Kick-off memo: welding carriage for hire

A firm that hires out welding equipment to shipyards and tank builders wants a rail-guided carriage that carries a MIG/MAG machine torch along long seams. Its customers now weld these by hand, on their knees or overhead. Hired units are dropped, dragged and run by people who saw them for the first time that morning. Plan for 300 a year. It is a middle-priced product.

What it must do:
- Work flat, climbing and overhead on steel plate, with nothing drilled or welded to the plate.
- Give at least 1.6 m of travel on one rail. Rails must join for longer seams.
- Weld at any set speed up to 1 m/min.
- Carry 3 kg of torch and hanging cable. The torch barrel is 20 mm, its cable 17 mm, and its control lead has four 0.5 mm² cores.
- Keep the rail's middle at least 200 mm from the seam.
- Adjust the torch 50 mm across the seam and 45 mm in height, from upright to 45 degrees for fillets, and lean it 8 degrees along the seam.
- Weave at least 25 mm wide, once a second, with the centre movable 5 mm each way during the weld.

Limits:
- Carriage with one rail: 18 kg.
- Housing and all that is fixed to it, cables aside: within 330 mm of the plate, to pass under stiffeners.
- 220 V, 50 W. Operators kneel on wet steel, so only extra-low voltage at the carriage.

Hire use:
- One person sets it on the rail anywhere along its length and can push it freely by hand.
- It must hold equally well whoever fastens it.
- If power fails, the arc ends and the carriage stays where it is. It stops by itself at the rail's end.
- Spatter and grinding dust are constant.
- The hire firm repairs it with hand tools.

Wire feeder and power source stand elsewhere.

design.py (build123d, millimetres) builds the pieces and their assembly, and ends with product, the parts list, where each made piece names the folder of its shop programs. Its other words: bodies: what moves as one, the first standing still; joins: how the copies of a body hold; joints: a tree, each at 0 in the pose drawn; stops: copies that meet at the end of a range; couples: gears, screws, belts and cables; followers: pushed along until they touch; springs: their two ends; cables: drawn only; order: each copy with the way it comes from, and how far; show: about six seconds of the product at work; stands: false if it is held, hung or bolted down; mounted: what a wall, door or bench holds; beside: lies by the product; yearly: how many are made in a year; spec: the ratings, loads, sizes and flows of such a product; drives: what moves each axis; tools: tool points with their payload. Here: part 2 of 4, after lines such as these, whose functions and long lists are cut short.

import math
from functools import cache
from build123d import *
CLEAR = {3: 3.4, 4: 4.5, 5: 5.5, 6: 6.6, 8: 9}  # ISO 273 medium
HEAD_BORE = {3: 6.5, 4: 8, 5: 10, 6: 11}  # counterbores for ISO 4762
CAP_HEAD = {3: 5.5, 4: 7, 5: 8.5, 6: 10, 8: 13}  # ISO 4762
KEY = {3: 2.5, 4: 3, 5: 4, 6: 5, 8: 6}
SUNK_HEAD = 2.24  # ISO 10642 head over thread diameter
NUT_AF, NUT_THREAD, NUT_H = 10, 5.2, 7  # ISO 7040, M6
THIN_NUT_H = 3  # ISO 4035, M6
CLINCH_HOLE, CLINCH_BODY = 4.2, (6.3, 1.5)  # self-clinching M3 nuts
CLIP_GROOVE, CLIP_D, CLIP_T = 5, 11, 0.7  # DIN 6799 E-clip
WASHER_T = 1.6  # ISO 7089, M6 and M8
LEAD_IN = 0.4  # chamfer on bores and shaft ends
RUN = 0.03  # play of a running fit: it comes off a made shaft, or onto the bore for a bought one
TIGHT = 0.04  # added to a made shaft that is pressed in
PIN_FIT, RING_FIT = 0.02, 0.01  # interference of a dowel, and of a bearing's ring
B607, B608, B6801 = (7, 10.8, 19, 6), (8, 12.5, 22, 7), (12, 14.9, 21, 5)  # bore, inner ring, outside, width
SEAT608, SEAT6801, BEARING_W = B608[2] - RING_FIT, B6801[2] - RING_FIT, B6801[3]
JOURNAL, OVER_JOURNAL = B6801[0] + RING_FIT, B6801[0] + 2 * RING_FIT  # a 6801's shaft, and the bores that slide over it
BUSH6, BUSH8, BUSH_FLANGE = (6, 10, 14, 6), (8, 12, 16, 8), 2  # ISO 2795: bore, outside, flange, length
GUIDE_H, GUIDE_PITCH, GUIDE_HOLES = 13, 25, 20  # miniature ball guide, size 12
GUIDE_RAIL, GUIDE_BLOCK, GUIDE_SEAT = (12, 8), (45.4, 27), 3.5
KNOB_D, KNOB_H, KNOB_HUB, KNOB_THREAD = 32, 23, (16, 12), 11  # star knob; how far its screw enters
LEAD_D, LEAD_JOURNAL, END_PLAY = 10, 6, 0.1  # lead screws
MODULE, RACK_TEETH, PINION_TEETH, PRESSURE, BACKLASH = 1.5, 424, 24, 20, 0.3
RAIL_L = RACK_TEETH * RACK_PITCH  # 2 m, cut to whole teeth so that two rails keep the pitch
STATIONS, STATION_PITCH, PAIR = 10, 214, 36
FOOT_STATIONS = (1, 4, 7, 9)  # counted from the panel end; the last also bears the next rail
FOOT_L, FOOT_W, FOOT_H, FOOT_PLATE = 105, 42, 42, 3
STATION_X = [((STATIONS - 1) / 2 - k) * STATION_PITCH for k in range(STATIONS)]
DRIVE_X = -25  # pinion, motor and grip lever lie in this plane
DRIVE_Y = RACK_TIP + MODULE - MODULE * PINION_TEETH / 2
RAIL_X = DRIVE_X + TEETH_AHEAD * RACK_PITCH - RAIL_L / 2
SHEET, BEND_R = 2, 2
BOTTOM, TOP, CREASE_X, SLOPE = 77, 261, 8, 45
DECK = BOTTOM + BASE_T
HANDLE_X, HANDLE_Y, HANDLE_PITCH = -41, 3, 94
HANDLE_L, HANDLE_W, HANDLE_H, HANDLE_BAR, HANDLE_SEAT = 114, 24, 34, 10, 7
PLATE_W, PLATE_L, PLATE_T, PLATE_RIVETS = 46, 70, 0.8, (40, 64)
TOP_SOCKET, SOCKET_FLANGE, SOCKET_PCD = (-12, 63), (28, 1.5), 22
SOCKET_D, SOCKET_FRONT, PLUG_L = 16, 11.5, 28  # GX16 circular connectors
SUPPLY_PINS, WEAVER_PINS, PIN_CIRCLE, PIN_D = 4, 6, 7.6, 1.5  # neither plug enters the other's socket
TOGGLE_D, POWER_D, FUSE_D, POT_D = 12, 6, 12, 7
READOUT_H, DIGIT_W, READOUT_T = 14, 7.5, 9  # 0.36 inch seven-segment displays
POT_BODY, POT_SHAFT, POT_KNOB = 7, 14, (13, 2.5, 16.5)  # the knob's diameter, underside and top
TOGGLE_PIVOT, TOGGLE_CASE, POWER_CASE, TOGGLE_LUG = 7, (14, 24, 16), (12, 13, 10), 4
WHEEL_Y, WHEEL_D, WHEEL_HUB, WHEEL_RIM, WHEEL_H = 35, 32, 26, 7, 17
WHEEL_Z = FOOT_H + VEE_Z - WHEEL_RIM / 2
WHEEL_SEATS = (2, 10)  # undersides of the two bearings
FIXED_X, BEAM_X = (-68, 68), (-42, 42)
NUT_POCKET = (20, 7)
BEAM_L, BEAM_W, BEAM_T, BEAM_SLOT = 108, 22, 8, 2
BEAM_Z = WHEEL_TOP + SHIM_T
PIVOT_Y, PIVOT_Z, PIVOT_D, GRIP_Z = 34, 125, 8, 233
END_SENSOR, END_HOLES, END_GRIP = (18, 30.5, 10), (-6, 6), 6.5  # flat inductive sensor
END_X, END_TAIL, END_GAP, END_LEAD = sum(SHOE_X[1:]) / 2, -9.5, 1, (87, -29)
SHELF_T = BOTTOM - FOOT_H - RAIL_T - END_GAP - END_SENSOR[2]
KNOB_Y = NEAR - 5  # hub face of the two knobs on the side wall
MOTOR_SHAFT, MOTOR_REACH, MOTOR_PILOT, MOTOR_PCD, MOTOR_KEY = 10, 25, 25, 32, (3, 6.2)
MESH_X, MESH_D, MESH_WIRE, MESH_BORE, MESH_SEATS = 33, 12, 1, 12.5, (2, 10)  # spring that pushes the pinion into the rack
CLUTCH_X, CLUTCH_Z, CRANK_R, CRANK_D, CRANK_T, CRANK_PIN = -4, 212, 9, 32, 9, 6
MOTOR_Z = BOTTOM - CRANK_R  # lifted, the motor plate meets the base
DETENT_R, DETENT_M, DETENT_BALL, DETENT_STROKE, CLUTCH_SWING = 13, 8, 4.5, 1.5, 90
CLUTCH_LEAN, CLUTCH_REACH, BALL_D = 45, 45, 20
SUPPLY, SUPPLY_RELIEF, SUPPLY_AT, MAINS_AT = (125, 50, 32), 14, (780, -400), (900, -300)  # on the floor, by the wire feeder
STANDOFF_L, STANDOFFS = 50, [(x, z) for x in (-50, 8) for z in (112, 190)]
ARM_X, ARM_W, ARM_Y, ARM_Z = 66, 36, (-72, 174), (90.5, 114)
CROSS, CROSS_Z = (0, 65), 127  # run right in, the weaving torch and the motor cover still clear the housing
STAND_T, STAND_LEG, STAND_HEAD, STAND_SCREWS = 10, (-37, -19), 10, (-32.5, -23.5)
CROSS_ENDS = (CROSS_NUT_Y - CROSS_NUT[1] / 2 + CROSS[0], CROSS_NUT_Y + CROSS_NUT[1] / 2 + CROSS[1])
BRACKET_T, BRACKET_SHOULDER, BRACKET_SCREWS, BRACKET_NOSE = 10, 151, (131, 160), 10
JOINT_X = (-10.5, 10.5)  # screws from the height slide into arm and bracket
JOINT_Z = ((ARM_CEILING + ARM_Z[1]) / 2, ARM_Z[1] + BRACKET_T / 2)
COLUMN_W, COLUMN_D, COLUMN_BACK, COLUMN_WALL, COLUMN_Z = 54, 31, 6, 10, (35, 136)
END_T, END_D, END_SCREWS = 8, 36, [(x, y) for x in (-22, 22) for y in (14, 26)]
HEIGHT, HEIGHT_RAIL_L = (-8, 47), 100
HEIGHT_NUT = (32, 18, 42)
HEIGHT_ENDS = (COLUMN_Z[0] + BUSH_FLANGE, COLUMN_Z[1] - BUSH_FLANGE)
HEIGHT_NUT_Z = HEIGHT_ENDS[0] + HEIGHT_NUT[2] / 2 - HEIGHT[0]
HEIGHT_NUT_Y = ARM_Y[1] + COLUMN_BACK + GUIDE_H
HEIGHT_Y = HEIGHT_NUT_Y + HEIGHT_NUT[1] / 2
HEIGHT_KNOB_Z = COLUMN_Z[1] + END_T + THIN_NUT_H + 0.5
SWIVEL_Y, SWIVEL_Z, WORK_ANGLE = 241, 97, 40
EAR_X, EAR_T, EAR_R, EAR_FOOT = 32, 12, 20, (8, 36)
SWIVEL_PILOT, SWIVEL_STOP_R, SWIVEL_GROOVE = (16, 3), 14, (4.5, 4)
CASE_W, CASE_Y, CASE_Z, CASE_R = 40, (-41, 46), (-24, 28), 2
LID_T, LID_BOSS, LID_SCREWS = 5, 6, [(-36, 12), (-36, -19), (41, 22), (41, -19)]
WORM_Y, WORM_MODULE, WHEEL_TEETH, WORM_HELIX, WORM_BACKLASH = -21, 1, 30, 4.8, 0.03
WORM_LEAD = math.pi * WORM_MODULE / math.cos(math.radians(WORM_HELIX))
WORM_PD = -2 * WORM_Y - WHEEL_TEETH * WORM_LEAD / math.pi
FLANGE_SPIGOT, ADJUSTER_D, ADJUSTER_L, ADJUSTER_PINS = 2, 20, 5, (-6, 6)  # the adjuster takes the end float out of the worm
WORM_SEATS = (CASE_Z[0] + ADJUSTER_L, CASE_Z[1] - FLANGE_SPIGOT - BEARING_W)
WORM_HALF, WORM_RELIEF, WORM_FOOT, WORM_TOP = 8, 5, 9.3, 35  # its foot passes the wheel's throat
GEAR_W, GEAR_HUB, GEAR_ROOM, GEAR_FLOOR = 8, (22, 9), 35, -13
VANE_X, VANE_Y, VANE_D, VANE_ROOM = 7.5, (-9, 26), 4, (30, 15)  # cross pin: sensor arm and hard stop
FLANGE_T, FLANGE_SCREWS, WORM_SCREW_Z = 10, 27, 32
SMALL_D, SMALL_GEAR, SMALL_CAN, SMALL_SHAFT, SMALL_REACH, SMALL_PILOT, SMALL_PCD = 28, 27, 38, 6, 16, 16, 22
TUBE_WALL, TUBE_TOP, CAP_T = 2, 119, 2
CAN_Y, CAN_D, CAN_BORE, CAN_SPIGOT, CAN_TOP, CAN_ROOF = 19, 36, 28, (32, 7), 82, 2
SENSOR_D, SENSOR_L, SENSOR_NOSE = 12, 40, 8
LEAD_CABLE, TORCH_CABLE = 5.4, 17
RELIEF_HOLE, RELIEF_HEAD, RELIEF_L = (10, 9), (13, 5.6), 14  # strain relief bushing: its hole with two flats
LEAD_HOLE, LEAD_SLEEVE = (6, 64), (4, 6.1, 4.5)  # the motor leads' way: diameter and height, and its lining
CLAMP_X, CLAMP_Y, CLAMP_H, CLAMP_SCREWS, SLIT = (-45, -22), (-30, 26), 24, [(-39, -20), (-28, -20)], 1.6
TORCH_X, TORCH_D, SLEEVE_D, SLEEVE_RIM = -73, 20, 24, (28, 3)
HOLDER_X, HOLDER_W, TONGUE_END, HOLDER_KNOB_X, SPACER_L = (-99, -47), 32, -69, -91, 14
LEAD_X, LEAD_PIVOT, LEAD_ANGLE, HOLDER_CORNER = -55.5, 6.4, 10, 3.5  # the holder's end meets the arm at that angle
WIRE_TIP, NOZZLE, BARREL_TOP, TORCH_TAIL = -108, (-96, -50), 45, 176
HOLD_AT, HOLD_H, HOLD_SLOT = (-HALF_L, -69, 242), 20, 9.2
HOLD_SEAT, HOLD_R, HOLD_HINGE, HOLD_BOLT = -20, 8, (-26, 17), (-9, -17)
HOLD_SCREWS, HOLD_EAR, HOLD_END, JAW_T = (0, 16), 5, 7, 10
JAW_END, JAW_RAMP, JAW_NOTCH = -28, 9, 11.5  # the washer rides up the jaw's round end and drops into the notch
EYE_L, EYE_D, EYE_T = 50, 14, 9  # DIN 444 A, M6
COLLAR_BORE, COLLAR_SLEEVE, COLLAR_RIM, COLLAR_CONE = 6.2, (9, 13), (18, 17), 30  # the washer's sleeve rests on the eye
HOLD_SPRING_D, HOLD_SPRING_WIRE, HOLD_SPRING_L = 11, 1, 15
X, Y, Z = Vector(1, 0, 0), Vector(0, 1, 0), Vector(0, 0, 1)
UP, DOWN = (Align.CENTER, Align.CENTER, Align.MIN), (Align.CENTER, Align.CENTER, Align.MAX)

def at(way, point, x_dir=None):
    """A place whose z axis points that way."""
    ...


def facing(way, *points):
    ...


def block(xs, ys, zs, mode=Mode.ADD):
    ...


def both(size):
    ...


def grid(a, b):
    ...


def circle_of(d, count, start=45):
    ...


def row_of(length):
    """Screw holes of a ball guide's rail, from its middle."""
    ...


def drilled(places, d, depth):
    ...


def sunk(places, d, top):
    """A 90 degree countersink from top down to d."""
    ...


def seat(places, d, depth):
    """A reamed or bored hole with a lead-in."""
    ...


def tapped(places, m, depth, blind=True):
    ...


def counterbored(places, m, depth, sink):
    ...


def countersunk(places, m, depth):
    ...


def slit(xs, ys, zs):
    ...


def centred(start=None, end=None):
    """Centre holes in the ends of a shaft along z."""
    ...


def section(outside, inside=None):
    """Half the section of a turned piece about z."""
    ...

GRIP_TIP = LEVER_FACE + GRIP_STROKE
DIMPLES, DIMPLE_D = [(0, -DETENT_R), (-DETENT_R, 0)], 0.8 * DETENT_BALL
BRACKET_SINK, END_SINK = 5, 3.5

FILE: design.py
def make_screw_stand():
    """Origin on the screw's axis; it reaches over the arm."""
    foot, (left, right) = DECK - CROSS_Z, STAND_LEG
    with BuildPart() as stand:
        with BuildSketch(Plane.XZ) as outline:
            Polygon((left, foot), (right, foot), (right, -STAND_HEAD + 1), (STAND_HEAD, -STAND_HEAD + 1), (STAND_HEAD, STAND_HEAD), (left, STAND_HEAD), align=None)
            fillet([v for v in outline.vertices() if v.Y > foot], 3.5)
        extrude(amount=STAND_T / 2, both=True)
        seat(facing(Y, (0, STAND_T / 2, 0)) + facing(-Y, (0, -STAND_T / 2, 0)), BUSH6[1], STAND_T)
        tapped(facing(-Z, *[(x, 0, foot) for x in STAND_SCREWS]), 4, 11)
    return stand.part


def lead_screw(hub, start, end):
    """Steps from the knob to the far journal; the lead thread lies between start and end."""
    journal = LEAD_JOURNAL - RUN
    return [hub - KNOB_THREAD, (6, hub + THIN_NUT_H + 1), (4.6, hub + THIN_NUT_H + 3), (journal, start + END_PLAY), (LEAD_D, end - END_PLAY), (journal, end + BUSH6[3] + 1)]


CROSS_SCREW = lead_screw(KNOB_Y, *CROSS_ENDS)
HEIGHT_SCREW = lead_screw(-HEIGHT_KNOB_Z, -HEIGHT_ENDS[1], -HEIGHT_ENDS[0])


def make_cross_screw():
    with BuildPart() as screw:
        revolve(section(CROSS_SCREW), Axis.Z)
        centred(CROSS_SCREW[0], CROSS_SCREW[-1][1])
    return screw.part


def make_height_screw():
    with BuildPart() as screw:
        revolve(section(HEIGHT_SCREW), Axis.Z)
        centred(HEIGHT_SCREW[0], HEIGHT_SCREW[-1][1])
    return screw.part


def make_arm_bracket():
    w, nose = COLUMN_W / 2, BRACKET_SCREWS[0]
    with BuildPart() as bracket:
        with BuildSketch():
            with BuildLine():
                Polyline((-w, BRACKET_SHOULDER), (-w, ARM_Y[1]), (w, ARM_Y[1]), (w, BRACKET_SHOULDER))
                tip = CenterArc((0, nose), BRACKET_NOSE, 215, 110)
                Line((-w, BRACKET_SHOULDER), tip @ 0)
                Line((w, BRACKET_SHOULDER), tip @ 1)
            make_face()
        extrude(amount=BRACKET_T, dir=Z)
        counterbored(facing(Z, *[(0, y, BRACKET_T) for y in BRACKET_SCREWS]), 5, BRACKET_T, BRACKET_SINK)
        tapped(facing(Y, *[(x, ARM_Y[1], BRACKET_T / 2) for x in JOINT_X]), 4, 12)
    return bracket.part


HEIGHT_RAIL_Z = sum(COLUMN_Z) / 2


def make_slide_body():
    """Its back lies on y = 0."""
    with BuildPart() as body:
        block(both(COLUMN_W), (0, COLUMN_D), COLUMN_Z)
        block(both(COLUMN_W - 2 * COLUMN_WALL), (COLUMN_BACK, COLUMN_D), COLUMN_Z, Mode.SUBTRACT)
        tapped(facing(-Y, *[(0, 0, HEIGHT_RAIL_Z + z) for z in row_of(HEIGHT_RAIL_L)]), 3, COLUMN_BACK, blind=False)
        countersunk(facing(Y, *[(x, COLUMN_BACK, z) for x in JOINT_X for z in JOINT_Z]), 4, COLUMN_BACK)
        for way, z in zip((-Z, Z), COLUMN_Z):
            tapped(facing(way, *[(x, y, z) for x, y in END_SCREWS]), 3, 9)
    return body.part


def make_end_plate():
    with BuildPart() as plate:
        with BuildSketch() as outline:
            Rectangle(COLUMN_W, END_D, align=(Align.CENTER, Align.MIN))
            chamfer(outline.vertices().group_by(Axis.Y)[-1], END_D - COLUMN_D)
        extrude(amount=END_T)
        seat(facing(-Z, (0, HEIGHT_Y - ARM_Y[1], 0)), BUSH6[1], END_T)
        counterbored(facing(Z, *[(x, y, END_T) for x, y in END_SCREWS]), 3, END_T, END_SINK)
    return plate.part


def make_height_nut():
    w, t, h = HEIGHT_NUT
    with BuildPart() as nut:
        Box(w, t, h)
        tapped(facing(Z, (0, 0, h / 2)), LEAD_D, h, blind=False)
        drilled(facing(Y, *[(x, t / 2, z) for x, z in grid(GUIDE_HOLES, GUIDE_HOLES)]), CLEAR[3], t)
    return nut.part


EAR_BACK, EAR_DROP, EAR_SINK = HEIGHT_NUT_Y + HEIGHT_NUT[1] - SWIVEL_Y, HEIGHT_NUT_Z - SWIVEL_Z, 4


def make_swivel_bracket():
    """Origin on the swivel's axis, in the face that the weaver is drawn against."""
    low, high = (EAR_DROP + z for z in both(EAR_FOOT[1]))
    nut_x, face = ARM_X - EAR_X, EAR_BACK + EAR_FOOT[0]
    with BuildPart() as bracket:
        with BuildSketch(Plane.YZ):
            with BuildLine():
                head = CenterArc((0, 0), EAR_R, -45, 195)
                Polyline(head @ 1, (EAR_BACK, high), (EAR_BACK, low), (face, low), head @ 0)
            make_face()
        extrude(amount=EAR_T, dir=X)
        block((0, nut_x + HEIGHT_NUT[0] / 2), (EAR_BACK, face), (low, high))
        drilled(facing(-X, (0, 0, 0)), CLEAR[8], EAR_T)
        seat(facing(-X, (0, 0, 0)), SWIVEL_PILOT[0] + 0.05, SWIVEL_PILOT[1] + 0.5)
        with BuildSketch(Plane.YZ):  # the stop pin's half turn
            spare = math.degrees((SWIVEL_GROOVE[0] - 4) / 2 / SWIVEL_STOP_R)
            SlotArc(Edge.make_circle(SWIVEL_STOP_R, start_angle=spare - 90, end_angle=90 - spare), SWIVEL_GROOVE[0])
        extrude(amount=SWIVEL_GROOVE[1], dir=X, mode=Mode.SUBTRACT)
        for way, y, d, depth in ((-Y, EAR_BACK, CLEAR[3], EAR_FOOT[0]), (Y, face, HEAD_BORE[3], EAR_SINK)):
            drilled(facing(way, *[(nut_x + x, y, EAR_DROP + z) for x, z in grid(GUIDE_HOLES, GUIDE_HOLES)]), d, depth)
    return bracket.part


# ================================================================ weaver
FLANGE_HOLES, FLANGE_SINK = grid(FLANGE_SCREWS, FLANGE_SCREWS), 3.5
CAN_FLOOR = CASE_Z[1] - CAN_SPIGOT[1]
CAN_SCREW_Z, INNER_SEAT = CAN_FLOOR + CAN_SPIGOT[1] / 2, CASE_W / 2 - LID_BOSS
RING_RELIEF = 17  # clears the inner ring of a 6801


def make_weaver_case():
    half = CASE_W / 2
    with BuildPart() as case:
        with BuildSketch(Plane.YZ) as outline:
            with Locations((CASE_Y[0], CASE_Z[0])):
                Rectangle(CASE_Y[1] - CASE_Y[0], CASE_Z[1] - CASE_Z[0], align=Align.MIN)
            fillet(outline.vertices().group_by(Axis.Y)[0], CASE_R)
        extrude(amount=half, both=True)
        with BuildSketch(Plane.YZ.offset(half)):  # room for the wheel and its pin
            Circle(GEAR_ROOM / 2)
            RectangleRounded(*VANE_ROOM, 6.5, align=(Align.MIN, Align.CENTER))
        extrude(amount=GEAR_FLOOR - half, mode=Mode.SUBTRACT)
        seat(facing(X, (GEAR_FLOOR, 0, 0)), SEAT6801, BEARING_W)
        drilled(facing(X, (GEAR_FLOOR, 0, 0)), RING_RELIEF, CASE_W)
        seat(facing(Z, (0, WORM_Y, CASE_Z[1])), B6801[2] + RING_FIT, CASE_Z[1] - WORM_SEATS[1] + 0.5)  # the worm's outer rings slide in
        seat(facing(Z, (0, WORM_Y, CASE_Z[1])), B607[2] + RING_FIT, CASE_Z[1] - CASE_Z[0])
        tapped(facing(-Z, (0, WORM_Y, CASE_Z[0])), ADJUSTER_D, ADJUSTER_L + 1.5)
        seat(facing(Z, (0, CAN_Y, CASE_Z[1])), *CAN_SPIGOT)
        tapped(facing(Z, (VANE_X, CAN_Y, CAN_FLOOR)), 8, CAN_FLOOR, blind=False)
        tapped(facing(Z, *[(x, WORM_Y + y, CASE_Z[1]) for x, y in FLANGE_HOLES]), 3, 7)
        tapped(facing(X, *[(half, y, z) for y, z in LID_SCREWS]), 3, 8)
        tapped(facing(Y, (0, CASE_Y[1], CAN_SCREW_Z)), 4, CASE_Y[1] - CAN_Y, blind=False)
        tapped(facing(Y, (0, CASE_Y[1], 0)), 6, CASE_Y[1] - CAN_Y, blind=False)
    return case.part


def make_weaver_lid():
    """Closes the case, holds the inner bearing and is the hub of the work-angle swivel."""
    half = CASE_W / 2
    with BuildPart() as lid:
        with BuildSketch(Plane.YZ.offset(half)) as outline:
            with Locations((CASE_Y[0], CASE_Z[0])):
                Rectangle(CASE_Y[1] - CASE_Y[0], CASE_Z[1] - CASE_Z[0], align=Align.MIN)
            fillet(outline.vertices().group_by(Axis.Y)[0], CASE_R)
        extrude(amount=LID_T)
        for d, start, end in ((GEAR_ROOM - 0.05, INNER_SEAT, half), (2 * EAR_R, half, EAR_X), (SWIVEL_PILOT[0], EAR_X, EAR_X + SWIVEL_PILOT[1])):
            with Locations(*facing(X, (start, 0, 0))):
                Cylinder(d / 2, end - start, align=UP)
        seat(facing(-X, (INNER_SEAT, 0, 0)), B6801[2] + RING_FIT, BEARING_W + END_PLAY)  # the outer ring slides in, and floats
        drilled(facing(-X, (INNER_SEAT, 0, 0)), RING_RELIEF, BEARING_W + 1)
        tapped(facing(X, (EAR_X + SWIVEL_PILOT[1], 0, 0)), 8, EAR_X, blind=False)
        seat(facing(X, (EAR_X, SWIVEL_STOP_R, 0)), 4 - PIN_FIT, 8)
        countersunk(facing(X, *[(half + LID_T, y, z) for y, z in LID_SCREWS]), 3, LID_T)
    return lid.part


FLANGE_W = CASE_W - 2 * TUBE_WALL - 0.2


def make_motor_flange():
    with BuildPart() as flange:
        with BuildSketch():
            RectangleRounded(FLANGE_W, FLANGE_W, 2)
        extrude(amount=FLANGE_T)
        Cylinder((B6801[2] - RUN) / 2, FLANGE_SPIGOT, align=DOWN)  # centres the motor on the worm's bearing
        seat(facing(Z, (0, 0, FLANGE_T)) + facing(-Z, (0, 0, -FLANGE_SPIGOT)), SMALL_PILOT + RUN, FLANGE_T + FLANGE_SPIGOT)
        counterbored(facing(-Z, *[(x, y, -FLANGE_SPIGOT) for x, y in circle_of(SMALL_PCD, 4)]), 3, FLANGE_T + FLANGE_SPIGOT, FLANGE_SINK + FLANGE_SPIGOT)
        counterbored(facing(Z, *[(x, y, FLANGE_T) for x, y in FLANGE_HOLES]), 3, FLANGE_T, FLANGE_SINK)
        tapped([at(X * side, (side * FLANGE_W / 2, 0, WORM_SCREW_Z - CASE_Z[1])) for side in (-1, 1)], 3, FLANGE_W / 2, blind=False)
    return flange.part


def make_motor_cover():
    with BuildPart() as cover:
        with BuildSketch(Plane.XY.offset(CASE_Z[1])):
            RectangleRounded(CASE_W, CASE_W, CASE_R)
            Rectangle(CASE_W - 2 * TUBE_WALL, CASE_W - 2 * TUBE_WALL, mode=Mode.SUBTRACT)
        extrude(amount=TUBE_TOP - CASE_Z[1])
        drilled([at(X * side, (side * CASE_W / 2, 0, WORM_SCREW_Z)) for side in (-1, 1)], CLEAR[3], TUBE_WALL)
        drilled(facing(Y, (0, CASE_W / 2, LEAD_HOLE[1])), LEAD_HOLE[0], TUBE_WALL)
    return cover.part


CAN = [CAN_FLOOR + 0.5, (CAN_SPIGOT[0] - 0.05, CASE_Z[1]), (CAN_D, CAN_TOP)]
CAN_INSIDE = [CAN[0], (CAN_BORE, CAN_TOP - CAN_ROOF), (0, CAN_TOP)]


def make_sensor_can():
    with BuildPart() as can:
        revolve(section(CAN, CAN_INSIDE), Axis.Z)
        with BuildSketch(Plane.XY.offset(CAN_TOP)) as hole:
            Circle(RELIEF_HOLE[0] / 2)
            Rectangle(2 * RELIEF_HOLE[0], RELIEF_HOLE[1], mode=Mode.INTERSECT)
            fillet(hole.vertices(), 3)
        extrude(amount=-CAN_ROOF, mode=Mode.SUBTRACT)
        drilled(facing(-Y, (0, -CAN_D / 2, LEAD_HOLE[1])), LEAD_HOLE[0], CAN_D / 2)
    return can.part


WORM_OD, WORM_ROOT = WORM_PD + 2 * WORM_MODULE, WORM_PD - 2.5 * WORM_MODULE
WORM_GAP = WORM_LEAD / 2 + WORM_BACKLASH - 2.5 * WORM_MODULE * math.tan(math.radians(PRESSURE))  # at the root
WORM = [WORM_SEATS[0], (B607[0] + RING_FIT / 2, WORM_SEATS[0] + B607[3]), (WORM_FOOT, -WORM_HALF), (WORM_OD, WORM_HALF),
        (9, WORM_HALF + WORM_RELIEF), (WORM_OD, WORM_SEATS[1]), (JOURNAL, WORM_TOP)]
WORM_SOCKET = 16


def make_worm():
    flare = 3 * WORM_MODULE * math.tan(math.radians(PRESSURE))
    gap = [(WORM_ROOT / 2, -WORM_GAP / 2), (WORM_ROOT / 2 + 3 * WORM_MODULE, -WORM_GAP / 2 - flare), (WORM_ROOT / 2 + 3 * WORM_MODULE, WORM_GAP / 2 + flare), (WORM_ROOT / 2, WORM_GAP / 2)]
    with BuildPart() as turn:
        with BuildSketch(Plane.XZ):
            Polygon(*gap, align=None)
        sweep(path=Helix(WORM_LEAD, WORM_LEAD, WORM_PD / 2, mode=Mode.PRIVATE), is_frenet=True)
    with BuildPart() as worm:
        revolve(section(WORM), Axis.Z)
        centred(WORM[0])
        for k in range(-3, 3):
            add(turn.part.moved(Pos(0, 0, k * WORM_LEAD)), mode=Mode.SUBTRACT)
        seat(facing(Z, (0, 0, WORM_TOP)), SMALL_SHAFT, WORM_SOCKET)
        tapped(facing(Y, (0, JOURNAL / 2, WORM_SCREW_Z)), 3, JOURNAL / 2, blind=False)
    return worm.part


ADJUSTER = [CASE_Z[0], (ADJUSTER_D, WORM_SEATS[0])]
ADJUSTER_RECESS = (15, 1)  # it bears on the outer ring only


def make_worm_adjuster():
    """Set with a pin spanner, and locked with thread compound."""
    with BuildPart() as adjuster:
        revolve(section(ADJUSTER), Axis.Z)
        drilled(facing(Z, (0, 0, WORM_SEATS[0])), *ADJUSTER_RECESS)
        drilled(facing(-Z, *[(x, 0, CASE_Z[0]) for x in ADJUSTER_PINS]), 2.5, 2)
    return adjuster.part


GEAR_PD = WHEEL_TEETH * WORM_LEAD / math.pi
GEAR_OD, HUB_END = GEAR_PD + 3.5 * WORM_MODULE, GEAR_W / 2 + GEAR_HUB[1]


def tooth_gap(z):
    """The gap that rolls on the worm's thread, in the plane z from the wheel's middle; y counts from the worm's axis."""
    pitch, flank, screw = GEAR_PD / 2, math.tan(math.radians(PRESSURE)), WORM_LEAD / 2 / math.pi
    deepest, mouth = math.sqrt((WORM_OD / 2 + 0.25 * WORM_MODULE) ** 2 - z**2), -WORM_Y - GEAR_OD / 2 - 0.1
    polar = lambda r, a: (r * math.cos(a), r * math.sin(a))

    def thread_at(side, y):
        return side * (WORM_LEAD / 4 + WORM_BACKLASH / 2 - (math.hypot(y, z) - WORM_PD / 2) * flank) + screw * math.atan2(z, y)

    def contact(side, y):
        slope = -side * flank * y / math.hypot(y, z) - screw * z / (y**2 + z**2)
        aside = (WORM_PD / 2 - y) / slope
        return polar(math.hypot(-WORM_Y - y, aside), math.atan2(aside, -WORM_Y - y) + (thread_at(side, y) - aside) / pitch)

    with BuildSketch(Plane.XY.offset(z), mode=Mode.PRIVATE) as gap:
        with BuildLine():
            left, right = (Spline(*[contact(side, deepest + (mouth - deepest) * k / 6) for k in range(7)]) for side in (-1, 1))
            Polyline(left @ 0, *[polar(-WORM_Y - deepest - 0.05, thread_at(side, deepest + 0.3) / pitch) for side in (-1, 1)], right @ 0)
            Line(left @ 1, right @ 1)
        make_face()
    return gap.sketch


def make_worm_wheel():
    """Its throat wraps the worm, so that the teeth bear along a line."""
    with BuildPart() as gap:
        loft([tooth_gap((GEAR_W / 2 + 0.1) * k / 2) for k in range(-2, 3)])
    with BuildPart() as wheel:
        with BuildSketch(Plane.XZ):
            Polygon((0, -GEAR_W / 2), (GEAR_OD / 2, -GEAR_W / 2), (GEAR_OD / 2, GEAR_W / 2), (GEAR_HUB[0] / 2, GEAR_W / 2), (GEAR_HUB[0] / 2, HUB_END), (0, HUB_END), align=None)
            with Locations((-WORM_Y, 0)):
                Circle(WORM_PD / 2 - WORM_MODULE, mode=Mode.SUBTRACT)
        revolve(axis=Axis.Z)
        seat(facing(Z, (0, 0, HUB_END)) + facing(-Z, (0, 0, -GEAR_W / 2)), OVER_JOURNAL, HUB_END + GEAR_W / 2)
        seat(facing(X, (GEAR_HUB[0] / 2, 0, VANE_X)), VANE_D - PIN_FIT, GEAR_HUB[0])
        with PolarLocations(0, WHEEL_TEETH, 180 / WHEEL_TEETH):
            add(gap.part, mode=Mode.SUBTRACT)
    return wheel.part


HUB_SPACER = (12.1, 14.5, INNER_SEAT - HUB_END)  # bore, outside, length


def make_hub_spacer():
    with BuildPart() as spacer:
        Cylinder(HUB_SPACER[1] / 2, HUB_SPACER[2], align=UP)
        Hole(HUB_SPACER[0] / 2)
    return spacer.part


WEAVE_SHAFT = [CLAMP_X[0], (JOURNAL, GEAR_FLOOR), (HUB_SPACER[1], -GEAR_W / 2), (JOURNAL, INNER_SEAT + BEARING_W)]
CLAMP_PIN_X = sum(CLAMP_X) / 2


def make_weave_shaft():
    with BuildPart() as shaft:
        revolve(section(WEAVE_SHAFT), Axis.Z)
        centred(WEAVE_SHAFT[0], WEAVE_SHAFT[-1][1])
        seat(facing(X, (JOURNAL / 2, 0, VANE_X)), VANE_D, JOURNAL)
        drilled(facing(Y, (0, JOURNAL / 2, CLAMP_PIN_X)), 3, JOURNAL)
    return shaft.part


def make_weave_arm():
    """A split clamp on the weave shaft, with a tongue for the torch holder."""
    (left, right), (near, far), root = CLAMP_X, CLAMP_Y, HOLDER_W / 2
    with BuildPart() as arm:
        with BuildSketch() as outline:
            Polygon((left, near), (right, near), (right, far), (TONGUE_END, far), (TONGUE_END, root), (left, root), align=None)
            fillet([v for v in outline.vertices() if (v.X, v.Y) == (left, root)], HOLDER_CORNER)
        extrude(amount=CLAMP_H / 2, both=True)
        seat(facing(X, (right, 0, 0)), OVER_JOURNAL, right - left)
        slit(CLAMP_X, (near, 0), both(SLIT))
        drilled(facing(Z, *[(x, y, CLAMP_H / 2) for x, y in CLAMP_SCREWS]), CLEAR[4], CLAMP_H / 2)
        tapped(facing(-Z, *[(x, y, -CLAMP_H / 2) for x, y in CLAMP_SCREWS]), 4, CLAMP_H / 2, blind=False)
        drilled(facing(Z, (CLAMP_PIN_X, 0, CLAMP_H / 2)), 3, CLAMP_H)
        drilled(facing(Y, (LEAD_X, far, 0)), LEAD_PIVOT, far - root)
    return arm.part


def make_torch_holder():
    """Origin on the torch's axis."""
    left, right = (x - TORCH_X for x in HOLDER_X)
    with BuildPart() as holder:
        with BuildSketch() as outline:
            with Locations((left, 0)):
                Rectangle(right - left, HOLDER_W, align=(Align.MIN, Align.CENTER))
            chamfer(outline.vertices(), HOLDER_CORNER)
        extrude(amount=CLAMP_H / 2, both=True)
        seat(facing(Z, (0, 0, CLAMP_H / 2)), SLEEVE_D, CLAMP_H)
        slit((left, 0), both(SLIT), both(CLAMP_H))
        drilled(facing(Y, (HOLDER_KNOB_X - TORCH_X, HOLDER_W / 2, 0)), CLEAR[5], HOLDER_W / 2)
        tapped(facing(-Y, (HOLDER_KNOB_X - TORCH_X, -HOLDER_W / 2, 0)), 5, HOLDER_W / 2, blind=False)
        tapped(facing(Y, (LEAD_X - TORCH_X, HOLDER_W / 2, 0)), 6, 16)
    return holder.part


SLEEVE = [-CLAMP_H / 2, (SLEEVE_D - RUN, CLAMP_H / 2), (SLEEVE_RIM[0], CLAMP_H / 2 + SLEEVE_RIM[1])]
SLEEVE_BORE = [SLEEVE[0], (TORCH_D + RUN, SLEEVE[-1][1])]


def make_torch_sleeve():
    """Keeps the welding current out of the carriage."""
    with BuildPart() as sleeve:
        revolve(section(SLEEVE, SLEEVE_BORE), Axis.Z)
        slit((-SLEEVE_D, 0), both(SLIT), both(2 * CLAMP_H))
    return sleeve.part


# ================================================================ cable clamp
HOLD_FACE = HOLD_SEAT + 1
JAW_FACE, JAW_ROOT = HOLD_SEAT - 1, HOLD_HINGE[1] - HOLD_EAR - 1.5
FORK_ROOT, JAW_FORK = HOLD_BOLT[1] + EYE_D / 2 + 0.5, HOLD_BOLT[1] + COLLAR_SLEEVE[0] / 2 + 1.5


def make_clamp_base():
    (hx, hy), (bx, by) = HOLD_HINGE, HOLD_BOLT
    with BuildPart() as base:
        with BuildSketch() as outline:
            Polygon((0, by - HOLD_END), (0, hy + HOLD_EAR), (hx, hy + HOLD_EAR), (hx, hy - HOLD_EAR), (HOLD_FACE, hy - HOLD_EAR), (HOLD_FACE, by - HOLD_END), align=None)
            fillet([v for v in outline.vertices() if (v.X, v.Y) == (HOLD_FACE, hy - HOLD_EAR)], 3)
            with Locations((hx, hy)):
                Circle(HOLD_EAR)
            with Locations((HOLD_SEAT, 0)):
                Circle(HOLD_R, mode=Mode.SUBTRACT)
        extrude(amount=HOLD_H / 2, both=True)
        block((hx - HOLD_EAR, HOLD_FACE), (0, hy + HOLD_EAR), both(HOLD_SLOT), Mode.SUBTRACT)
        block((HOLD_FACE, 0), (by - HOLD_END, FORK_ROOT), both(HOLD_SLOT), Mode.SUBTRACT)
        seat(facing(Z, (hx, hy, HOLD_H / 2)), 4 - PIN_FIT, HOLD_H)
        seat(facing(Z, (bx, by, HOLD_H / 2)), 6 - PIN_FIT, HOLD_H)
        tapped(facing(X, *[(0, y, 0) for y in HOLD_SCREWS]), 4, 7.5)
    return base.part


def make_clamp_jaw():
    (hx, hy), back = HOLD_HINGE, JAW_FACE - JAW_T
    with BuildPart() as jaw:
        with BuildSketch() as outline:
            Polygon((back, JAW_END), (JAW_FACE, JAW_END), (JAW_FACE, hy), (back, hy), align=None)
            fillet([v for v in outline.vertices() if (v.X, v.Y) == (back, JAW_END)], JAW_RAMP)
            with Locations((hx, hy)):
                Circle(JAW_T / 2)
            with Locations((HOLD_SEAT + 0.5, 0)):
                Circle(HOLD_R, mode=Mode.SUBTRACT)
        extrude(amount=HOLD_H / 2, both=True)
        for side in (-1, 1):
            block((hx - JAW_T, 0), (JAW_ROOT - 2, hy + JAW_T), (side * (HOLD_SLOT / 2 - 0.1), side * HOLD_H), Mode.SUBTRACT)
        block((hx - JAW_T, 0), (JAW_END, JAW_FORK), both(HOLD_SLOT), Mode.SUBTRACT)
        drilled(facing(Z, (hx, hy, HOLD_H / 2)), 4.1, HOLD_H)
        sunk(facing(-X, (back, HOLD_BOLT[1], 0)), 0, JAW_NOTCH)
    return jaw.part


COLLAR = [(COLLAR_SLEEVE[0] / 2 - LEAD_IN, 0), (COLLAR_SLEEVE[0] / 2, LEAD_IN), (COLLAR_SLEEVE[0] / 2, COLLAR_SLEEVE[1]),
          (COLLAR_RIM[0] / 2, COLLAR_SLEEVE[1] + (COLLAR_RIM[0] - COLLAR_SLEEVE[0]) / 2 * math.tan(math.radians(COLLAR_CONE))), (COLLAR_RIM[0] / 2, COLLAR_RIM[1])]


def make_clamp_washer():
    """A long sleeve that can't cock on the bolt, with a coned rim for the jaw and the fingers."""
    with BuildPart() as washer:
        with BuildSketch(Plane.XZ):
            Polygon((COLLAR_BORE / 2, 0), *COLLAR, (COLLAR_BORE / 2, COLLAR_RIM[1]), align=None)
        revolve(axis=Axis.Z)
    return washer.part


def make_clamp_spring():
    with BuildPart() as spring:
        Cylinder(HOLD_SPRING_D / 2, HOLD_SPRING_L, align=UP)
        Hole(HOLD_SPRING_D / 2 - HOLD_SPRING_WIRE)
    return spring.part


# ================================================================ standard parts
def hexagon(af, low, high, mode=Mode.ADD):
    with BuildSketch(Plane.XY.offset(low), mode=Mode.PRIVATE) as flats:
        RegularPolygon(af / 2, 6, major_radius=False)
    extrude(flats.sketch, amount=high - low, dir=Z, mode=mode)


def lathe(*points, mode=Mode.ADD):
    """A solid about z through (radius, z)."""
    with BuildSketch(Plane.XZ, mode=Mode.PRIVATE) as half:
        Polygon(*points, align=None)
    revolve(half.sketch, Axis.Z, mode=mode)


def shank(m, length):
    return [(0, -length), (0.38 * m, -length), (m / 2, 0.12 * m - length)]


@cache
def make_fastener(standard, m, length):
    """Screws have their origin under the head (countersunk and set screws: on top), dowels at their end."""
    with BuildPart() as fastener:
        if standard == "ISO4762":
            lathe(*shank(m, length), (m / 2, 0), (CAP_HEAD[m] / 2, 0), (CAP_HEAD[m] / 2, 0.9 * m), (CAP_HEAD[m] / 2 - 0.1 * m, m), (0, m))
            hexagon(KEY[m], 0.45 * m, m, Mode.SUBTRACT)
        elif standard == "ISO7380":
            with BuildSketch(Plane.XZ):
                with BuildLine():
                    Polyline((0.4 * m, 0.55 * m), (0, 0.55 * m), *shank(m, length), (m / 2, 0), (0.95 * m, 0), (0.95 * m, 0.08 * m))
                    RadiusArc((0.95 * m, 0.08 * m), (0.4 * m, 0.55 * m), -m)
                make_face()
            revolve(axis=Axis.Z)
            hexagon(m / 2 + 0.5, 0.2 * m, m, Mode.SUBTRACT)
        elif standard == "ISO10642":
            lathe(*shank(m, length), (m / 2, (1 - SUNK_HEAD) * m / 2), (SUNK_HEAD * m / 2, 0), (0, 0))
            hexagon(m / 2 + 0.5, -0.44 * m, 0, Mode.SUBTRACT)
        elif standard == "TAPPING":
            lathe((0, -length), (0.1 * m, -length), (m / 2, 0.8 * m - length), (m / 2, 0), (0.95 * m, 0), (0.95 * m, 0.48 * m), (0.62 * m, 0.83 * m), (0, 0.83 * m))
            for sizes in ((m, 0.25 * m), (0.25 * m, m)):
                block(*map(both, sizes), (0.3 * m, m), Mode.SUBTRACT)
        elif standard == "ISO4026":
            lathe(*shank(m, length), (m / 2, 0), (0, 0))
            hexagon(m / 2, -0.39 * length, 0, Mode.SUBTRACT)
        else:
            Cylinder(m / 2, length, align=UP)
            chamfer(fastener.edges().filter_by(GeomType.CIRCLE), 0.1 * m)
    return fastener.part

def make_nut(bore, af, height):
    with BuildPart() as nut:
        corner = min(0.06 * af, height / 5)
        lathe((bore / 2, 0), (af / 2, 0), (0.6 * af, corner), (0.6 * af, height - corner), (af / 2, height), (bore / 2, height))
        hexagon(af, 0, height, Mode.INTERSECT)
    return nut.part


def make_lock_nut():
    """With its nylon ring."""
    with BuildPart() as nut:
        add(make_nut(6, NUT_AF, NUT_THREAD))
        lathe((3, NUT_THREAD), (0.47 * NUT_AF, NUT_THREAD), (0.47 * NUT_AF, NUT_H - 0.07 * NUT_AF), (0.4 * NUT_AF, NUT_H), (3, NUT_H))
    return nut.part


def make_clinch_nut():
    """Its body stands on the sheet, z = 0."""
    with BuildPart() as nut:
        Cylinder(CLINCH_BODY[0] / 2, CLINCH_BODY[1], align=UP)
        Cylinder(CLINCH_HOLE / 2, 0.9, align=DOWN)
        Hole(1.5)
    return nut.part


def make_e_clip():
    with BuildPart() as clip:
        Cylinder(CLIP_D / 2, CLIP_T, align=UP)
        Hole(CLIP_GROOVE / 2)
        block((0, CLIP_D), both(0.82 * CLIP_GROOVE), (0, CLIP_T), Mode.SUBTRACT)
    return clip.part


def make_ring(bore, outside, height):
    """Washers, sleeves and spacers."""
    with BuildPart() as ring:
        Cylinder(outside / 2, height, align=UP)
        Hole(bore / 2)
    return ring.part


def make_spring_washer():
    """DIN 127 B M6, pressed flat."""
    with BuildPart() as washer:
        Cylinder(5.9, WASHER_T, align=UP)
        Hole(3.4)
        with Locations(Location((5.9, 0, WASHER_T / 2), (30, 0, 0))):
            Box(5.9, 0.4, 4 * WASHER_T, mode=Mode.SUBTRACT)
    return washer.part


def make_inner_ring(bearing):
    with BuildPart() as ring:
        Cylinder(bearing[1] / 2, bearing[3], align=UP)
        Hole(bearing[0] / 2)
        chamfer(ring.edges().filter_by(GeomType.CIRCLE).group_by(SortBy.RADIUS)[0], 0.3)
    return ring.part


def make_outer_ring(bearing):
    with BuildPart() as ring:
        Cylinder(bearing[2] / 2, bearing[3], align=UP)
        chamfer(ring.edges().filter_by(GeomType.CIRCLE), 0.3)
        Hole(bearing[1] / 2 + 0.2)
    return ring.part


def make_flanged_bush(bore, outside, flange, length):
    with BuildPart() as bush:
        revolve(section([BUSH_FLANGE - length, (outside, 0), (flange, BUSH_FLANGE)], [BUSH_FLANGE - length, (bore, BUSH_FLANGE)]), Axis.Z)
    return bush.part


def make_spring_pin(length):
    with BuildPart() as pin:
        Cylinder(1.5, length, align=DOWN)
        chamfer(pin.edges().filter_by(GeomType.CIRCLE), 0.3)
        Hole(0.9)
        block(both(0.4), (-1.5, 0), (-length, 0), Mode.SUBTRACT)
    return pin.part


def make_rivet():
    grip = PLATE_T + SHEET
    with BuildPart() as rivet:
        with BuildSketch(Plane.XZ):
            with BuildLine():
                RadiusArc((0, 1.2), (1.75, 0), 1.9)
                Polyline((1.75, 0), (1, 0), (1, -grip), (1.75, -grip))
                RadiusArc((1.75, -grip), (0, -grip - 1.2), 1.9)
                Line((0, -grip - 1.2), (0, 1.2))
            make_face()
        revolve(axis=Axis.Z)
    return rivet.part


def make_star_knob(d=KNOB_D, h=KNOB_H, hub=KNOB_HUB, thread=6, stud=0):
    """The hub's face lies on z = 0."""
    with BuildPart() as knob:
        with BuildSketch(Plane.XY.offset(hub[1])) as star:
            Circle(d / 2)
            with PolarLocations(d * 0.56, 7):
                Circle(d * 0.15, mode=Mode.SUBTRACT)
            fillet(star.vertices(), d * 0.06)
        extrude(amount=h - hub[1])
        fillet(knob.edges().group_by(Axis.Z)[-1], d * 0.05)
        Cylinder(hub[0] / 2, hub[1], align=UP)
        if stud:
            lathe(*shank(thread, stud), (thread / 2, 0), (0, 0))
        else:
            Cylinder(thread / 2, KNOB_THREAD + 1, align=UP, mode=Mode.SUBTRACT)
    return knob.part


def make_ball_knob():
    """DIN 319; its flat lies on z = 0."""
    with BuildPart() as ball:
        with Locations((0, 0, 0.4 * BALL_D)):
            Sphere(BALL_D / 2)
        split(bisect_by=Plane.XY)
        Cylinder(3, KNOB_THREAD + 1, align=UP, mode=Mode.SUBTRACT)
    return ball.part


def guide_section(play):
    w, waist, h = GUIDE_RAIL[0] / 2 + play, GUIDE_RAIL[0] / 2 - 1 + play, GUIDE_RAIL[1]
    side = [(w, -play), (w, 0.45 * h), (waist, 0.58 * h), (waist, 0.68 * h), (w, 0.8 * h), (w, h + play)]
    with BuildSketch(Plane.YZ, mode=Mode.PRIVATE) as outline:
        Polygon(*side, *[(-y, z) for y, z in reversed(side)], align=None)
    return outline.sketch


def make_guide_rail(length):
    with BuildPart() as rail:
        extrude(guide_section(0), amount=length / 2, both=True)
        with Locations(*[(x, 0, GUIDE_RAIL[1]) for x in row_of(length)]):
            CounterBoreHole(1.75, 3, GUIDE_RAIL[1] - GUIDE_SEAT)
    return rail.part


def make_guide_block():
    length, width = GUIDE_BLOCK
    with BuildPart() as carriage:
        block(both(length - 13), both(width), (3, GUIDE_H))
        block(both(length), both(width - 0.8), (3, GUIDE_H - 0.5))
        extrude(guide_section(0.05), amount=length / 2, both=True, mode=Mode.SUBTRACT)
        drilled(facing(Z, *[(x, y, GUIDE_H) for x, y in grid(GUIDE_HOLES, GUIDE_HOLES)]), 3, GUIDE_SEAT)
    return carriage.part


DETENT_L = 16
DETENT_SUNK = DIMPLE_D / 2 - DETENT_BALL / 2 * (math.sqrt(2) - 1)  # how deep the ball sits in a dimple


def make_ball_plunger():
    with BuildPart() as body:
        Cylinder(DETENT_M / 2, DETENT_L, align=DOWN)
        chamfer(body.edges().filter_by(GeomType.CIRCLE), 0.5)
        Cylinder(DETENT_BALL / 2 + 0.05, 8, align=DOWN, mode=Mode.SUBTRACT)
        block(both(DETENT_M), both(1.2), (-DETENT_L, 1.5 - DETENT_L), Mode.SUBTRACT)
    return body.part


def make_plunger_ball():
    with BuildPart() as ball:
        Sphere(DETENT_BALL / 2)
    return ball.part


def make_standoff():
    with BuildPart() as standoff:
        hexagon(5.5, 0, STANDOFF_L)
        Cylinder(1.5, 6, align=DOWN)
        drilled(facing(Z, (0, 0, STANDOFF_L)), 3, 6)
    return standoff.part


def make_grease_nipple():
    with BuildPart() as nipple:
        lathe(*shank(6, 5.5), (3, 3), (2.45, 4.4), (2.45, 5.8), (3.25, 6.8), (3.25, 7.9), (1.6, 10.5), (0, 10.5))
        hexagon(7, 0, 3)
        drilled(facing(-Z, (0, 0, -5.5)), 2.5, 8.5)
    return nipple.part


def make_eye_bolt():
    """Origin in the eye, the shank along z."""
    with BuildPart() as bolt:
        Cylinder(3, EYE_L, align=UP)
        chamfer(bolt.edges().sort_by(Axis.Z)[-1], 0.7)
        Cylinder(EYE_D / 2, EYE_T, rotation=(0, 90, 0))
        Cylinder(3.05, EYE_T, rotation=(0, 90, 0), mode=Mode.SUBTRACT)
    return bolt.part


def make_tube_plug():
    inside = CASE_W - 2 * TUBE_WALL + TIGHT
    with BuildPart() as plug:
        with BuildSketch():
            RectangleRounded(CASE_W, CASE_W, CASE_R)
        extrude(amount=CAP_T)
        fillet(plug.edges().group_by(Axis.Z)[-1], 1)
        with BuildSketch():
            RectangleRounded(inside, inside, 1)
            Rectangle(inside - 3, inside - 3, mode=Mode.SUBTRACT)
        extrude(amount=-10)
    return plug.part


def make_strain_relief():
    """Drawn closed on its cord; the head's face lies on z = 0."""
    (d, flats), (head, top), neck = RELIEF_HOLE, RELIEF_HEAD, -CAN_ROOF - 0.1
    with BuildPart() as bushing:
        lathe((0, top - RELIEF_L), (d / 2 - 0.9, top - RELIEF_L), (d / 2 + 0.5, neck), (d / 2 - 0.1, neck), (d / 2 - 0.1, 0), (0, 0))
        Box(head, flats - 0.2, 2 * RELIEF_L, mode=Mode.INTERSECT)
        with BuildSketch():
            Circle(head / 2)
            Rectangle(head, flats + 2.4, mode=Mode.INTERSECT)
        extrude(amount=top)
        fillet(bushing.edges().group_by(Axis.Z)[-1], 0.8)
        Hole(LEAD_CABLE / 2)
        slit(both(head), both(0.3), (top - RELIEF_L, 0))
    return bushing.part


# ================================================================ bought units
FOOT_FACE, SWITCH_Z, SWITCH_BAR = FOOT_PLATE - FOOT_L / 2, FOOT_H / 2, (28, 8, 13)
FACE_SCREWS = [(x, SWITCH_Z + z) for x, z in grid(32, 28)]


def make_magnet_foot():
    with BuildPart() as foot:
        block(both(FOOT_W), (FOOT_FACE, FOOT_L / 2), (0, FOOT_H))
        chamfer(foot.edges().filter_by(Axis.Y), 0.5)
        block(both(10), both(FOOT_L), (0, 2), Mode.SUBTRACT)  # parts the two poles
        drilled(facing(Z, *[(x, 0, FOOT_H) for x in both(PAIR)]), 4, 12)
        drilled(facing(-Y, (0, FOOT_FACE, SWITCH_Z)), 20.1, 9.2)
        drilled(facing(-Y, *[(x, FOOT_FACE, z) for x, z in FACE_SCREWS]), 3, 7)
    return foot.part


def make_magnet_face():
    with BuildPart() as face:
        block(both(FOOT_W), (-FOOT_L / 2, FOOT_FACE), (2, FOOT_H))
        chamfer(face.edges().filter_by(Axis.Y), 1)
        drilled(facing(-Y, (0, -FOOT_L / 2, SWITCH_Z)), 10.1, FOOT_PLATE)
        countersunk(facing(-Y, *[(x, -FOOT_L / 2, z) for x, z in FACE_SCREWS]), 3, FOOT_PLATE)
    return face.part


def make_magnet_switch():
    length, width, height = SWITCH_BAR
    with BuildPart() as switch:
        with BuildSketch():
            RectangleRounded(length, width, 2)
        extrude(amount=height)
        fillet(switch.edges().group_by(Axis.Z)[-1], 1)
        Cylinder(11, 3, align=UP)
        lathe((0, 0), (5, 0), (5, -FOOT_PLATE - 0.1), (10, -FOOT_PLATE - 0.1), (10, -12), (0, -12))  # end of the rotor
    return switch.part


def make_handle():
    """A bridge handle along y."""
    foot, leg = HANDLE_L / 2, PLATE_L / 2 + 1
    with BuildPart() as handle:
        with BuildSketch(Plane.YZ):
            with BuildLine():
                outer = FilletPolyline((-foot, 0), (8 - foot, HANDLE_H), (foot - 8, HANDLE_H), (foot, 0), radius=16)
                inner = FilletPolyline((-leg, 0), (2 - leg, HANDLE_H - HANDLE_BAR), (leg - 2, HANDLE_H - HANDLE_BAR), (leg, 0), radius=9)
                Line(outer @ 0, inner @ 0)
                Line(outer @ 1, inner @ 1)
            make_face()
        extrude(amount=HANDLE_W / 2, both=True)
        fillet([e for f in handle.faces().filter_by(Axis.X) for e in f.edges() if e.center().Z > 0], 3)
        counterbored(facing(Z, *[(0, y, HANDLE_H) for y in both(HANDLE_PITCH)]), 6, HANDLE_H, HANDLE_H - HANDLE_SEAT)
    return handle.part


def make_gear_motor(d, gearhead, can, encoder, pilot, circle, m, shaft):
    """Its face lies on z = 0, the shaft points down."""
    tail = [(d - 4, gearhead + can + encoder)] if encoder else []
    with BuildPart() as motor:
        revolve(section([-2, (pilot, 0), (d, gearhead - 1), (d - 2, gearhead), (d - 0.4, gearhead + can), *tail]), Axis.Z)
        drilled(facing(-Z, *[(x, y, 0) for x, y in circle_of(circle, 4)]), m, 2 * m)
        drilled(facing(-Z, (0, 0, -2)), shaft + 0.05, 12)
    return motor.part


def make_travel_motor_shaft():
    with BuildPart() as shaft:
        revolve(section([-MOTOR_REACH, (MOTOR_SHAFT, 10)]), Axis.Z)
        block((0, MOTOR_KEY[1]), both(MOTOR_KEY[0]), (2 - MOTOR_REACH, -7))  # DIN 6885 key
    return shaft.part


SMALL_FLAT = SMALL_SHAFT / 2 - 0.5


def make_weave_motor_shaft():
    with BuildPart() as shaft:
        revolve(section([-SMALL_REACH, (SMALL_SHAFT, 10)]), Axis.Z)
        block((-SMALL_SHAFT, -SMALL_FLAT), both(SMALL_SHAFT), (-SMALL_REACH, -3), Mode.SUBTRACT)
    return shaft.part


def make_weave_sensor():
    with BuildPart() as sensor:
        revolve(section([-SENSOR_NOSE, (8, 0), (SENSOR_D, SENSOR_L)]), Axis.Z)
        drilled(facing(-Z, (0, 0, -SENSOR_NOSE)), VANE_D + 0.05, SENSOR_L)
    return sensor.part


def make_sensor_plunger():
    """Origin on its tip."""
    with BuildPart() as plunger:
        Cylinder(VANE_D / 2, 30, align=UP)
        fillet(plunger.edges().sort_by(Axis.Z)[0], 0.5)
    return plunger.part


def make_end_sensor():
    """Its back lies on z = 0, between its screws; it looks down from the end toward +y."""
    w, length, h = END_SENSOR
    with BuildPart() as sensor:
        block(both(w), (END_TAIL, END_TAIL + length), (-h, 0))
        fillet(sensor.edges().filter_by(Axis.Z), 1)
        drilled(facing(-Z, *[(x, 0, -h) for x in END_HOLES]), 3.2, h)
        drilled(facing(-Z, *[(x, 0, -h) for x in END_HOLES]), 5.7, h - END_GRIP)
    return sensor.part


def make_power_supply():
    """A sealed desk-top unit with a bend relief at each end."""
    with BuildPart() as supply:
        Box(*SUPPLY, align=UP)
        fillet(supply.edges(), 4)
        with Locations(*[at(X * side, (side * SUPPLY[0] / 2, 0, SUPPLY[2] / 2)) for side in (-1, 1)]):
            Cone(6, 4.5, SUPPLY_RELIEF, align=UP)
    return supply.part


MAINS_PLUG, MAINS_RELIEF, BLADE, BLADE_PITCH = (26, 24, 16), 16, (16, 1.5, 6.4), 12.7  # GB 1002, two flat pins


def make_mains_plug():
    """It lies on its side; its face is x = 0."""
    length, w, h = MAINS_PLUG
    with BuildPart() as plug:
        block((-length, 0), both(w), (0, h))
        fillet(plug.edges().filter_by(Axis.X), 4)
        with Locations(at(-X, (-length, 0, h / 2))):
            Cone(6, 4.5, MAINS_RELIEF, align=UP)
        with Locations(*[(BLADE[0] / 2, y, h / 2) for y in both(BLADE_PITCH)]):
            Box(*BLADE)
    return plug.part


SOCKET_BORE, SOCKET_BACK, PLUG_RING = 13.2, 11, (19, 5.5)


def make_socket(pins, flanged):
    """Its front end lies on z = 0. It is held by a flange and three screws, or by a collar and a nut."""
    wall = SHEET - SOCKET_FRONT
    with BuildPart() as socket:
        collar = [(SOCKET_D, wall), (SOCKET_FLANGE[0], wall + SOCKET_FLANGE[1])] if flanged else [(SOCKET_D, -SOCKET_FRONT - 2.5), (19, -SOCKET_FRONT)]
        revolve(section([-SOCKET_FRONT - SOCKET_BACK + 4, *collar, (SOCKET_D, 0)]), Axis.Z)
        drilled(facing(Z, (0, 0, 0)), SOCKET_BORE, SOCKET_FRONT - 1)
        block(both(1.4), (SOCKET_BORE / 2 - 0.9, SOCKET_BORE / 2 + 0.1), (1 - SOCKET_FRONT, -1))  # key
        with Locations(*[(x, y, -SOCKET_FRONT - SOCKET_BACK) for x, y in circle_of(PIN_CIRCLE, pins)]):
            Cylinder(PIN_D / 2, SOCKET_BACK + 7, align=UP)  # from the solder cup to the pin's tip
        if flanged:
            drilled(facing(Z, *[(x, y, wall + SOCKET_FLANGE[1]) for x, y in circle_of(SOCKET_PCD, 3, 0)]), CLEAR[3], SOCKET_FLANGE[1])
    return socket.part


def make_plug(pins):
    """Origin on the socket's front end."""
    with BuildPart() as plug:
        with BuildSketch(Plane.XY.offset(-PLUG_RING[1])):
            Circle(PLUG_RING[0] / 2)
            with PolarLocations(PLUG_RING[0] / 2, 24):
                Rectangle(0.7, 0.8, mode=Mode.SUBTRACT)
        extrude(amount=PLUG_RING[1] + 3.5)
        Cylinder(SOCKET_D / 2, PLUG_RING[1], align=DOWN, mode=Mode.SUBTRACT)
        lathe((0, 1 - SOCKET_FRONT), (6.5, 1 - SOCKET_FRONT), (6.5, 4), (8, 4), (7.5, PLUG_L - 11), (5.5, PLUG_L - 8), (5.5, PLUG_L), (0, PLUG_L))
        block(both(1.6), (SOCKET_BORE / 2 - 1, SOCKET_BORE / 2), (1 - SOCKET_FRONT, 0), Mode.SUBTRACT)  # keyway
        drilled(facing(-Z, *[(x, y, 1 - SOCKET_FRONT) for x, y in circle_of(PIN_CIRCLE, pins)]), PIN_D + 0.05, 7)
        block(both(17), both(5), (PLUG_L - 6, PLUG_L - 1))  # cable clamp
        with Locations(*facing(-Y, *[(x, -2.5, PLUG_L - 3.5) for x in both(13.8)])):
            Cylinder(1.5, 1.2, align=UP)
        drilled(facing(Z, (0, 0, PLUG_L)), LEAD_CABLE, 8)
    return plug.part


FUSE_BACK = 26


def make_fuse_holder():
    with BuildPart() as holder:
        revolve(section([-FUSE_BACK, (4, 4 - FUSE_BACK), (10.5, -10), (FUSE_D, 0), (16, 3)]), Axis.Z)
        drilled(facing(Z, (0, 0, 3)), 9, 22)
    return holder.part


def make_fuse_cap():
    with BuildPart() as cap:
        with BuildSketch(Plane.XY.offset(3)):
            Circle(7)
            with PolarLocations(7.3, 12):
                Circle(0.9, mode=Mode.SUBTRACT)
        extrude(amount=9)
        revolve(section([-19, (5, -3), (9, 3)]), Axis.Z)  # with its 5 x 20 fuse
    return cap.part


def make_toggle(d, case):
    """The case's top lies on z = 0; the lever swings along y."""
    w, length, h = case
    with BuildPart() as toggle:
        block(both(w), both(length), (-h, 0))
        Cylinder(d / 2, TOGGLE_PIVOT + d / 6, align=UP)
        drilled(facing(Z, (0, 0, TOGGLE_PIVOT + d / 6)), 0.72 * d + 0.05, 0.53 * d)
        for y in (-length / 3, 0, length / 3):
            block(both(w / 2), (y - 0.4, y + 0.4), (-h - TOGGLE_LUG, -h))
    return toggle.part


def make_toggle_lever(d, length, tip):
    """Origin on its pivot."""
    with BuildPart() as lever:
        Sphere(0.36 * d)
        Cone(0.22 * d, tip / 2, length - tip / 2, align=UP)
        with Locations((0, 0, length - tip / 2)):
            Sphere(tip / 2 + 0.01)
    return lever.part


def make_toggle_boot():
    """The nut of a sealing boot, with its rubber collar."""
    with BuildPart() as boot:
        lathe((TOGGLE_D / 2, 0), (8.5, 0), (8.5, 4), (7, 7), (TOGGLE_D / 2, 7))
        hexagon(15, 0, 7, Mode.INTERSECT)
    return boot.part


def make_potentiometer():
    """It stands on the board, z = 0."""
    with BuildPart() as pot:
        with BuildSketch():
            RectangleRounded(9.5, 11, 0.8)
        extrude(amount=POT_BODY)
        Cylinder(POT_D / 2, POT_BODY + 5, align=UP)
        drilled(facing(Z, (0, 0, POT_BODY + 5)), 6.05, 7)
    return pot.part


def make_pot_shaft():
    """z = 0 is the panel's back."""
    with BuildPart() as shaft:
        revolve(section([-2, (6, POT_SHAFT)]), Axis.Z)
        block((1.5, 3), both(6), (POT_SHAFT - 7, POT_SHAFT), Mode.SUBTRACT)
    return shaft.part


def make_control_knob():
    """z = 0 is the panel's back."""
    d, low, top = POT_KNOB
    with BuildPart() as knob:
        with BuildSketch(Plane.XY.offset(low)):
            Circle(d / 2)
            with PolarLocations(d / 2 + 0.3, 12):
                Circle(0.8, mode=Mode.SUBTRACT)
        extrude(amount=top - low)
        lathe((d / 2, low), (d, low), (d, top), (d / 2 - 1.3, top), (d / 2 - 0.6, top - 0.7), mode=Mode.SUBTRACT)
        drilled(facing(-Z, (0, 0, low)), 10.6, 5.3 - low)
        drilled(facing(-Z, (0, 0, low)), 6, POT_SHAFT - low)
        block((1.5, 3), both(6), (POT_SHAFT - 6, POT_SHAFT))
        block((0, d), both(0.8), (top - 0.4, top), Mode.SUBTRACT)  # pointer
    return knob.part


def make_readout(digits):
    with BuildPart() as readout:
        Box(READOUT_H, digits * DIGIT_W, READOUT_T, align=UP)
    return readout.part


def make_torch():
    with BuildPart() as torch:
        lathe((0, WIRE_TIP), (0.6, WIRE_TIP), (0.6, NOZZLE[0]), (3, NOZZLE[0]), (4, NOZZLE[1] - 14), (8, NOZZLE[1] - 14), (8, NOZZLE[1]),
              (TORCH_D / 2, NOZZLE[1]), (TORCH_D / 2, BARREL_TOP), (0, BARREL_TOP))
    return torch.part


def make_torch_nozzle():
    tip, root = NOZZLE
    with BuildPart() as nozzle:
        lathe((6.5, tip), (7.5, tip), (9.5, tip + 16), (9.5, root), (8, root), (8, tip + 16))
    return nozzle.part


RIBS, RIB_H = 24, 1.5
RIB_PITCH = (TORCH_TAIL - BARREL_TOP) / RIBS


def guard_radius(rib):
    return 11 - 2.5 * rib / RIBS


def make_torch_guard():
    """The coiled guard that keeps the cable from kinking."""
    with BuildPart() as guard:
        with BuildSketch(Plane.XZ):
            with BuildLine():
                for k in range(RIBS):
                    z = BARREL_TOP + k * RIB_PITCH
                    ThreePointArc((guard_radius(k), z), (guard_radius(k + 0.5) + RIB_H, z + RIB_PITCH / 2), (guard_radius(k + 1), z + RIB_PITCH))
                Polyline((guard_radius(RIBS), TORCH_TAIL), (0, TORCH_TAIL), (0, BARREL_TOP), (guard_radius(0), BARREL_TOP))
            make_face()
        revolve(axis=Axis.Z)
    return guard.part


TIE_Z, TIE_R, TIE_STRAP, TIE_HEAD = TORCH_TAIL - RIB_PITCH / 2, guard_radius(RIBS - 0.5) + RIB_H, (3.6, 1.2), (6.4, 4.6, 6.2)
TIED_Y = -TIE_R - LEAD_CABLE / 2  # where the lead lies in the tie


def make_cable_tie():
    """Drawn round the guard's last coil and the supply lead."""
    width, thickness = TIE_STRAP
    with BuildPart() as tie:
        with BuildSketch():
            for y, radius in ((0, TIE_R), (TIED_Y, LEAD_CABLE / 2)):
                with Locations((0, y)):
                    Circle(radius + thickness)
            lean = math.asin((TIE_R - LEAD_CABLE / 2) / -TIED_Y)
            flanks = lambda grow: [(side * (radius + grow) * math.cos(lean), y - (radius + grow) * math.sin(lean))
                                   for side, y, radius in ((-1, 0, TIE_R), (-1, TIED_Y, LEAD_CABLE / 2), (1, TIED_Y, LEAD_CABLE / 2), (1, 0, TIE_R))]
            Polygon(*flanks(thickness), align=None)
            Polygon(*flanks(0), align=None, mode=Mode.SUBTRACT)
            for y, radius in ((0, TIE_R), (TIED_Y, LEAD_CABLE / 2)):
                with Locations((0, y)):
                    Circle(radius, mode=Mode.SUBTRACT)
        extrude(amount=width / 2, both=True)
        block((-TIE_R - 0.1, -TIE_R - TIE_HEAD[1]), both(TIE_HEAD[0]), both(TIE_HEAD[2]))
    return tie.part


# ================================================================ places
def within(frame, places):
    return [frame * place for place in places]


RAIL = Pos(RAIL_X, 0, FOOT_H)
STOPS = [RAIL * Location((side * RAIL_L / 2, 0, 0), (0, 0, turn)) for side, turn in ((1, 0), (-1, 180))]
FEET = [Pos(RAIL_X + STATION_X[k], 0, 0) for k in FOOT_STATIONS]
WHEELS = [Pos(x, -WHEEL_Y, WHEEL_Z) for x in FIXED_X] + [Pos(DRIVE_X + x, WHEEL_Y, WHEEL_Z) for x in BEAM_X]
WHEEL_BEARINGS = [wheel * Pos(0, 0, z) for wheel in WHEELS for z in WHEEL_SEATS]
AXLE_WASHERS = [Pos(w.position.X, w.position.Y, z) for w, z in zip(WHEELS, 2 * [DECK - NUT_POCKET[1]] + 2 * [BEAM_Z + BEAM_T])]
PIVOT = Pos(DRIVE_X, PIVOT_Y, PIVOT_Z)
GRIP = at(Y, (DRIVE_X, 0, GRIP_Z), X)
PRELOAD = GRIP * Pos(0, 0, GRIP_TIP)
SHOES = [Location((0, 0, BOTTOM), (0, 0, turn)) for turn in (0, 180)]
END_SENSORS = [shoe * Pos(END_X, 0, -SHELF_T) for shoe in SHOES]
MESH = Pos(DRIVE_X + MESH_X, DRIVE_Y, MOTOR_Z - MESH_SEATS[0])
CLUTCH = at(Y, (CLUTCH_X, 0, CLUTCH_Z), X)
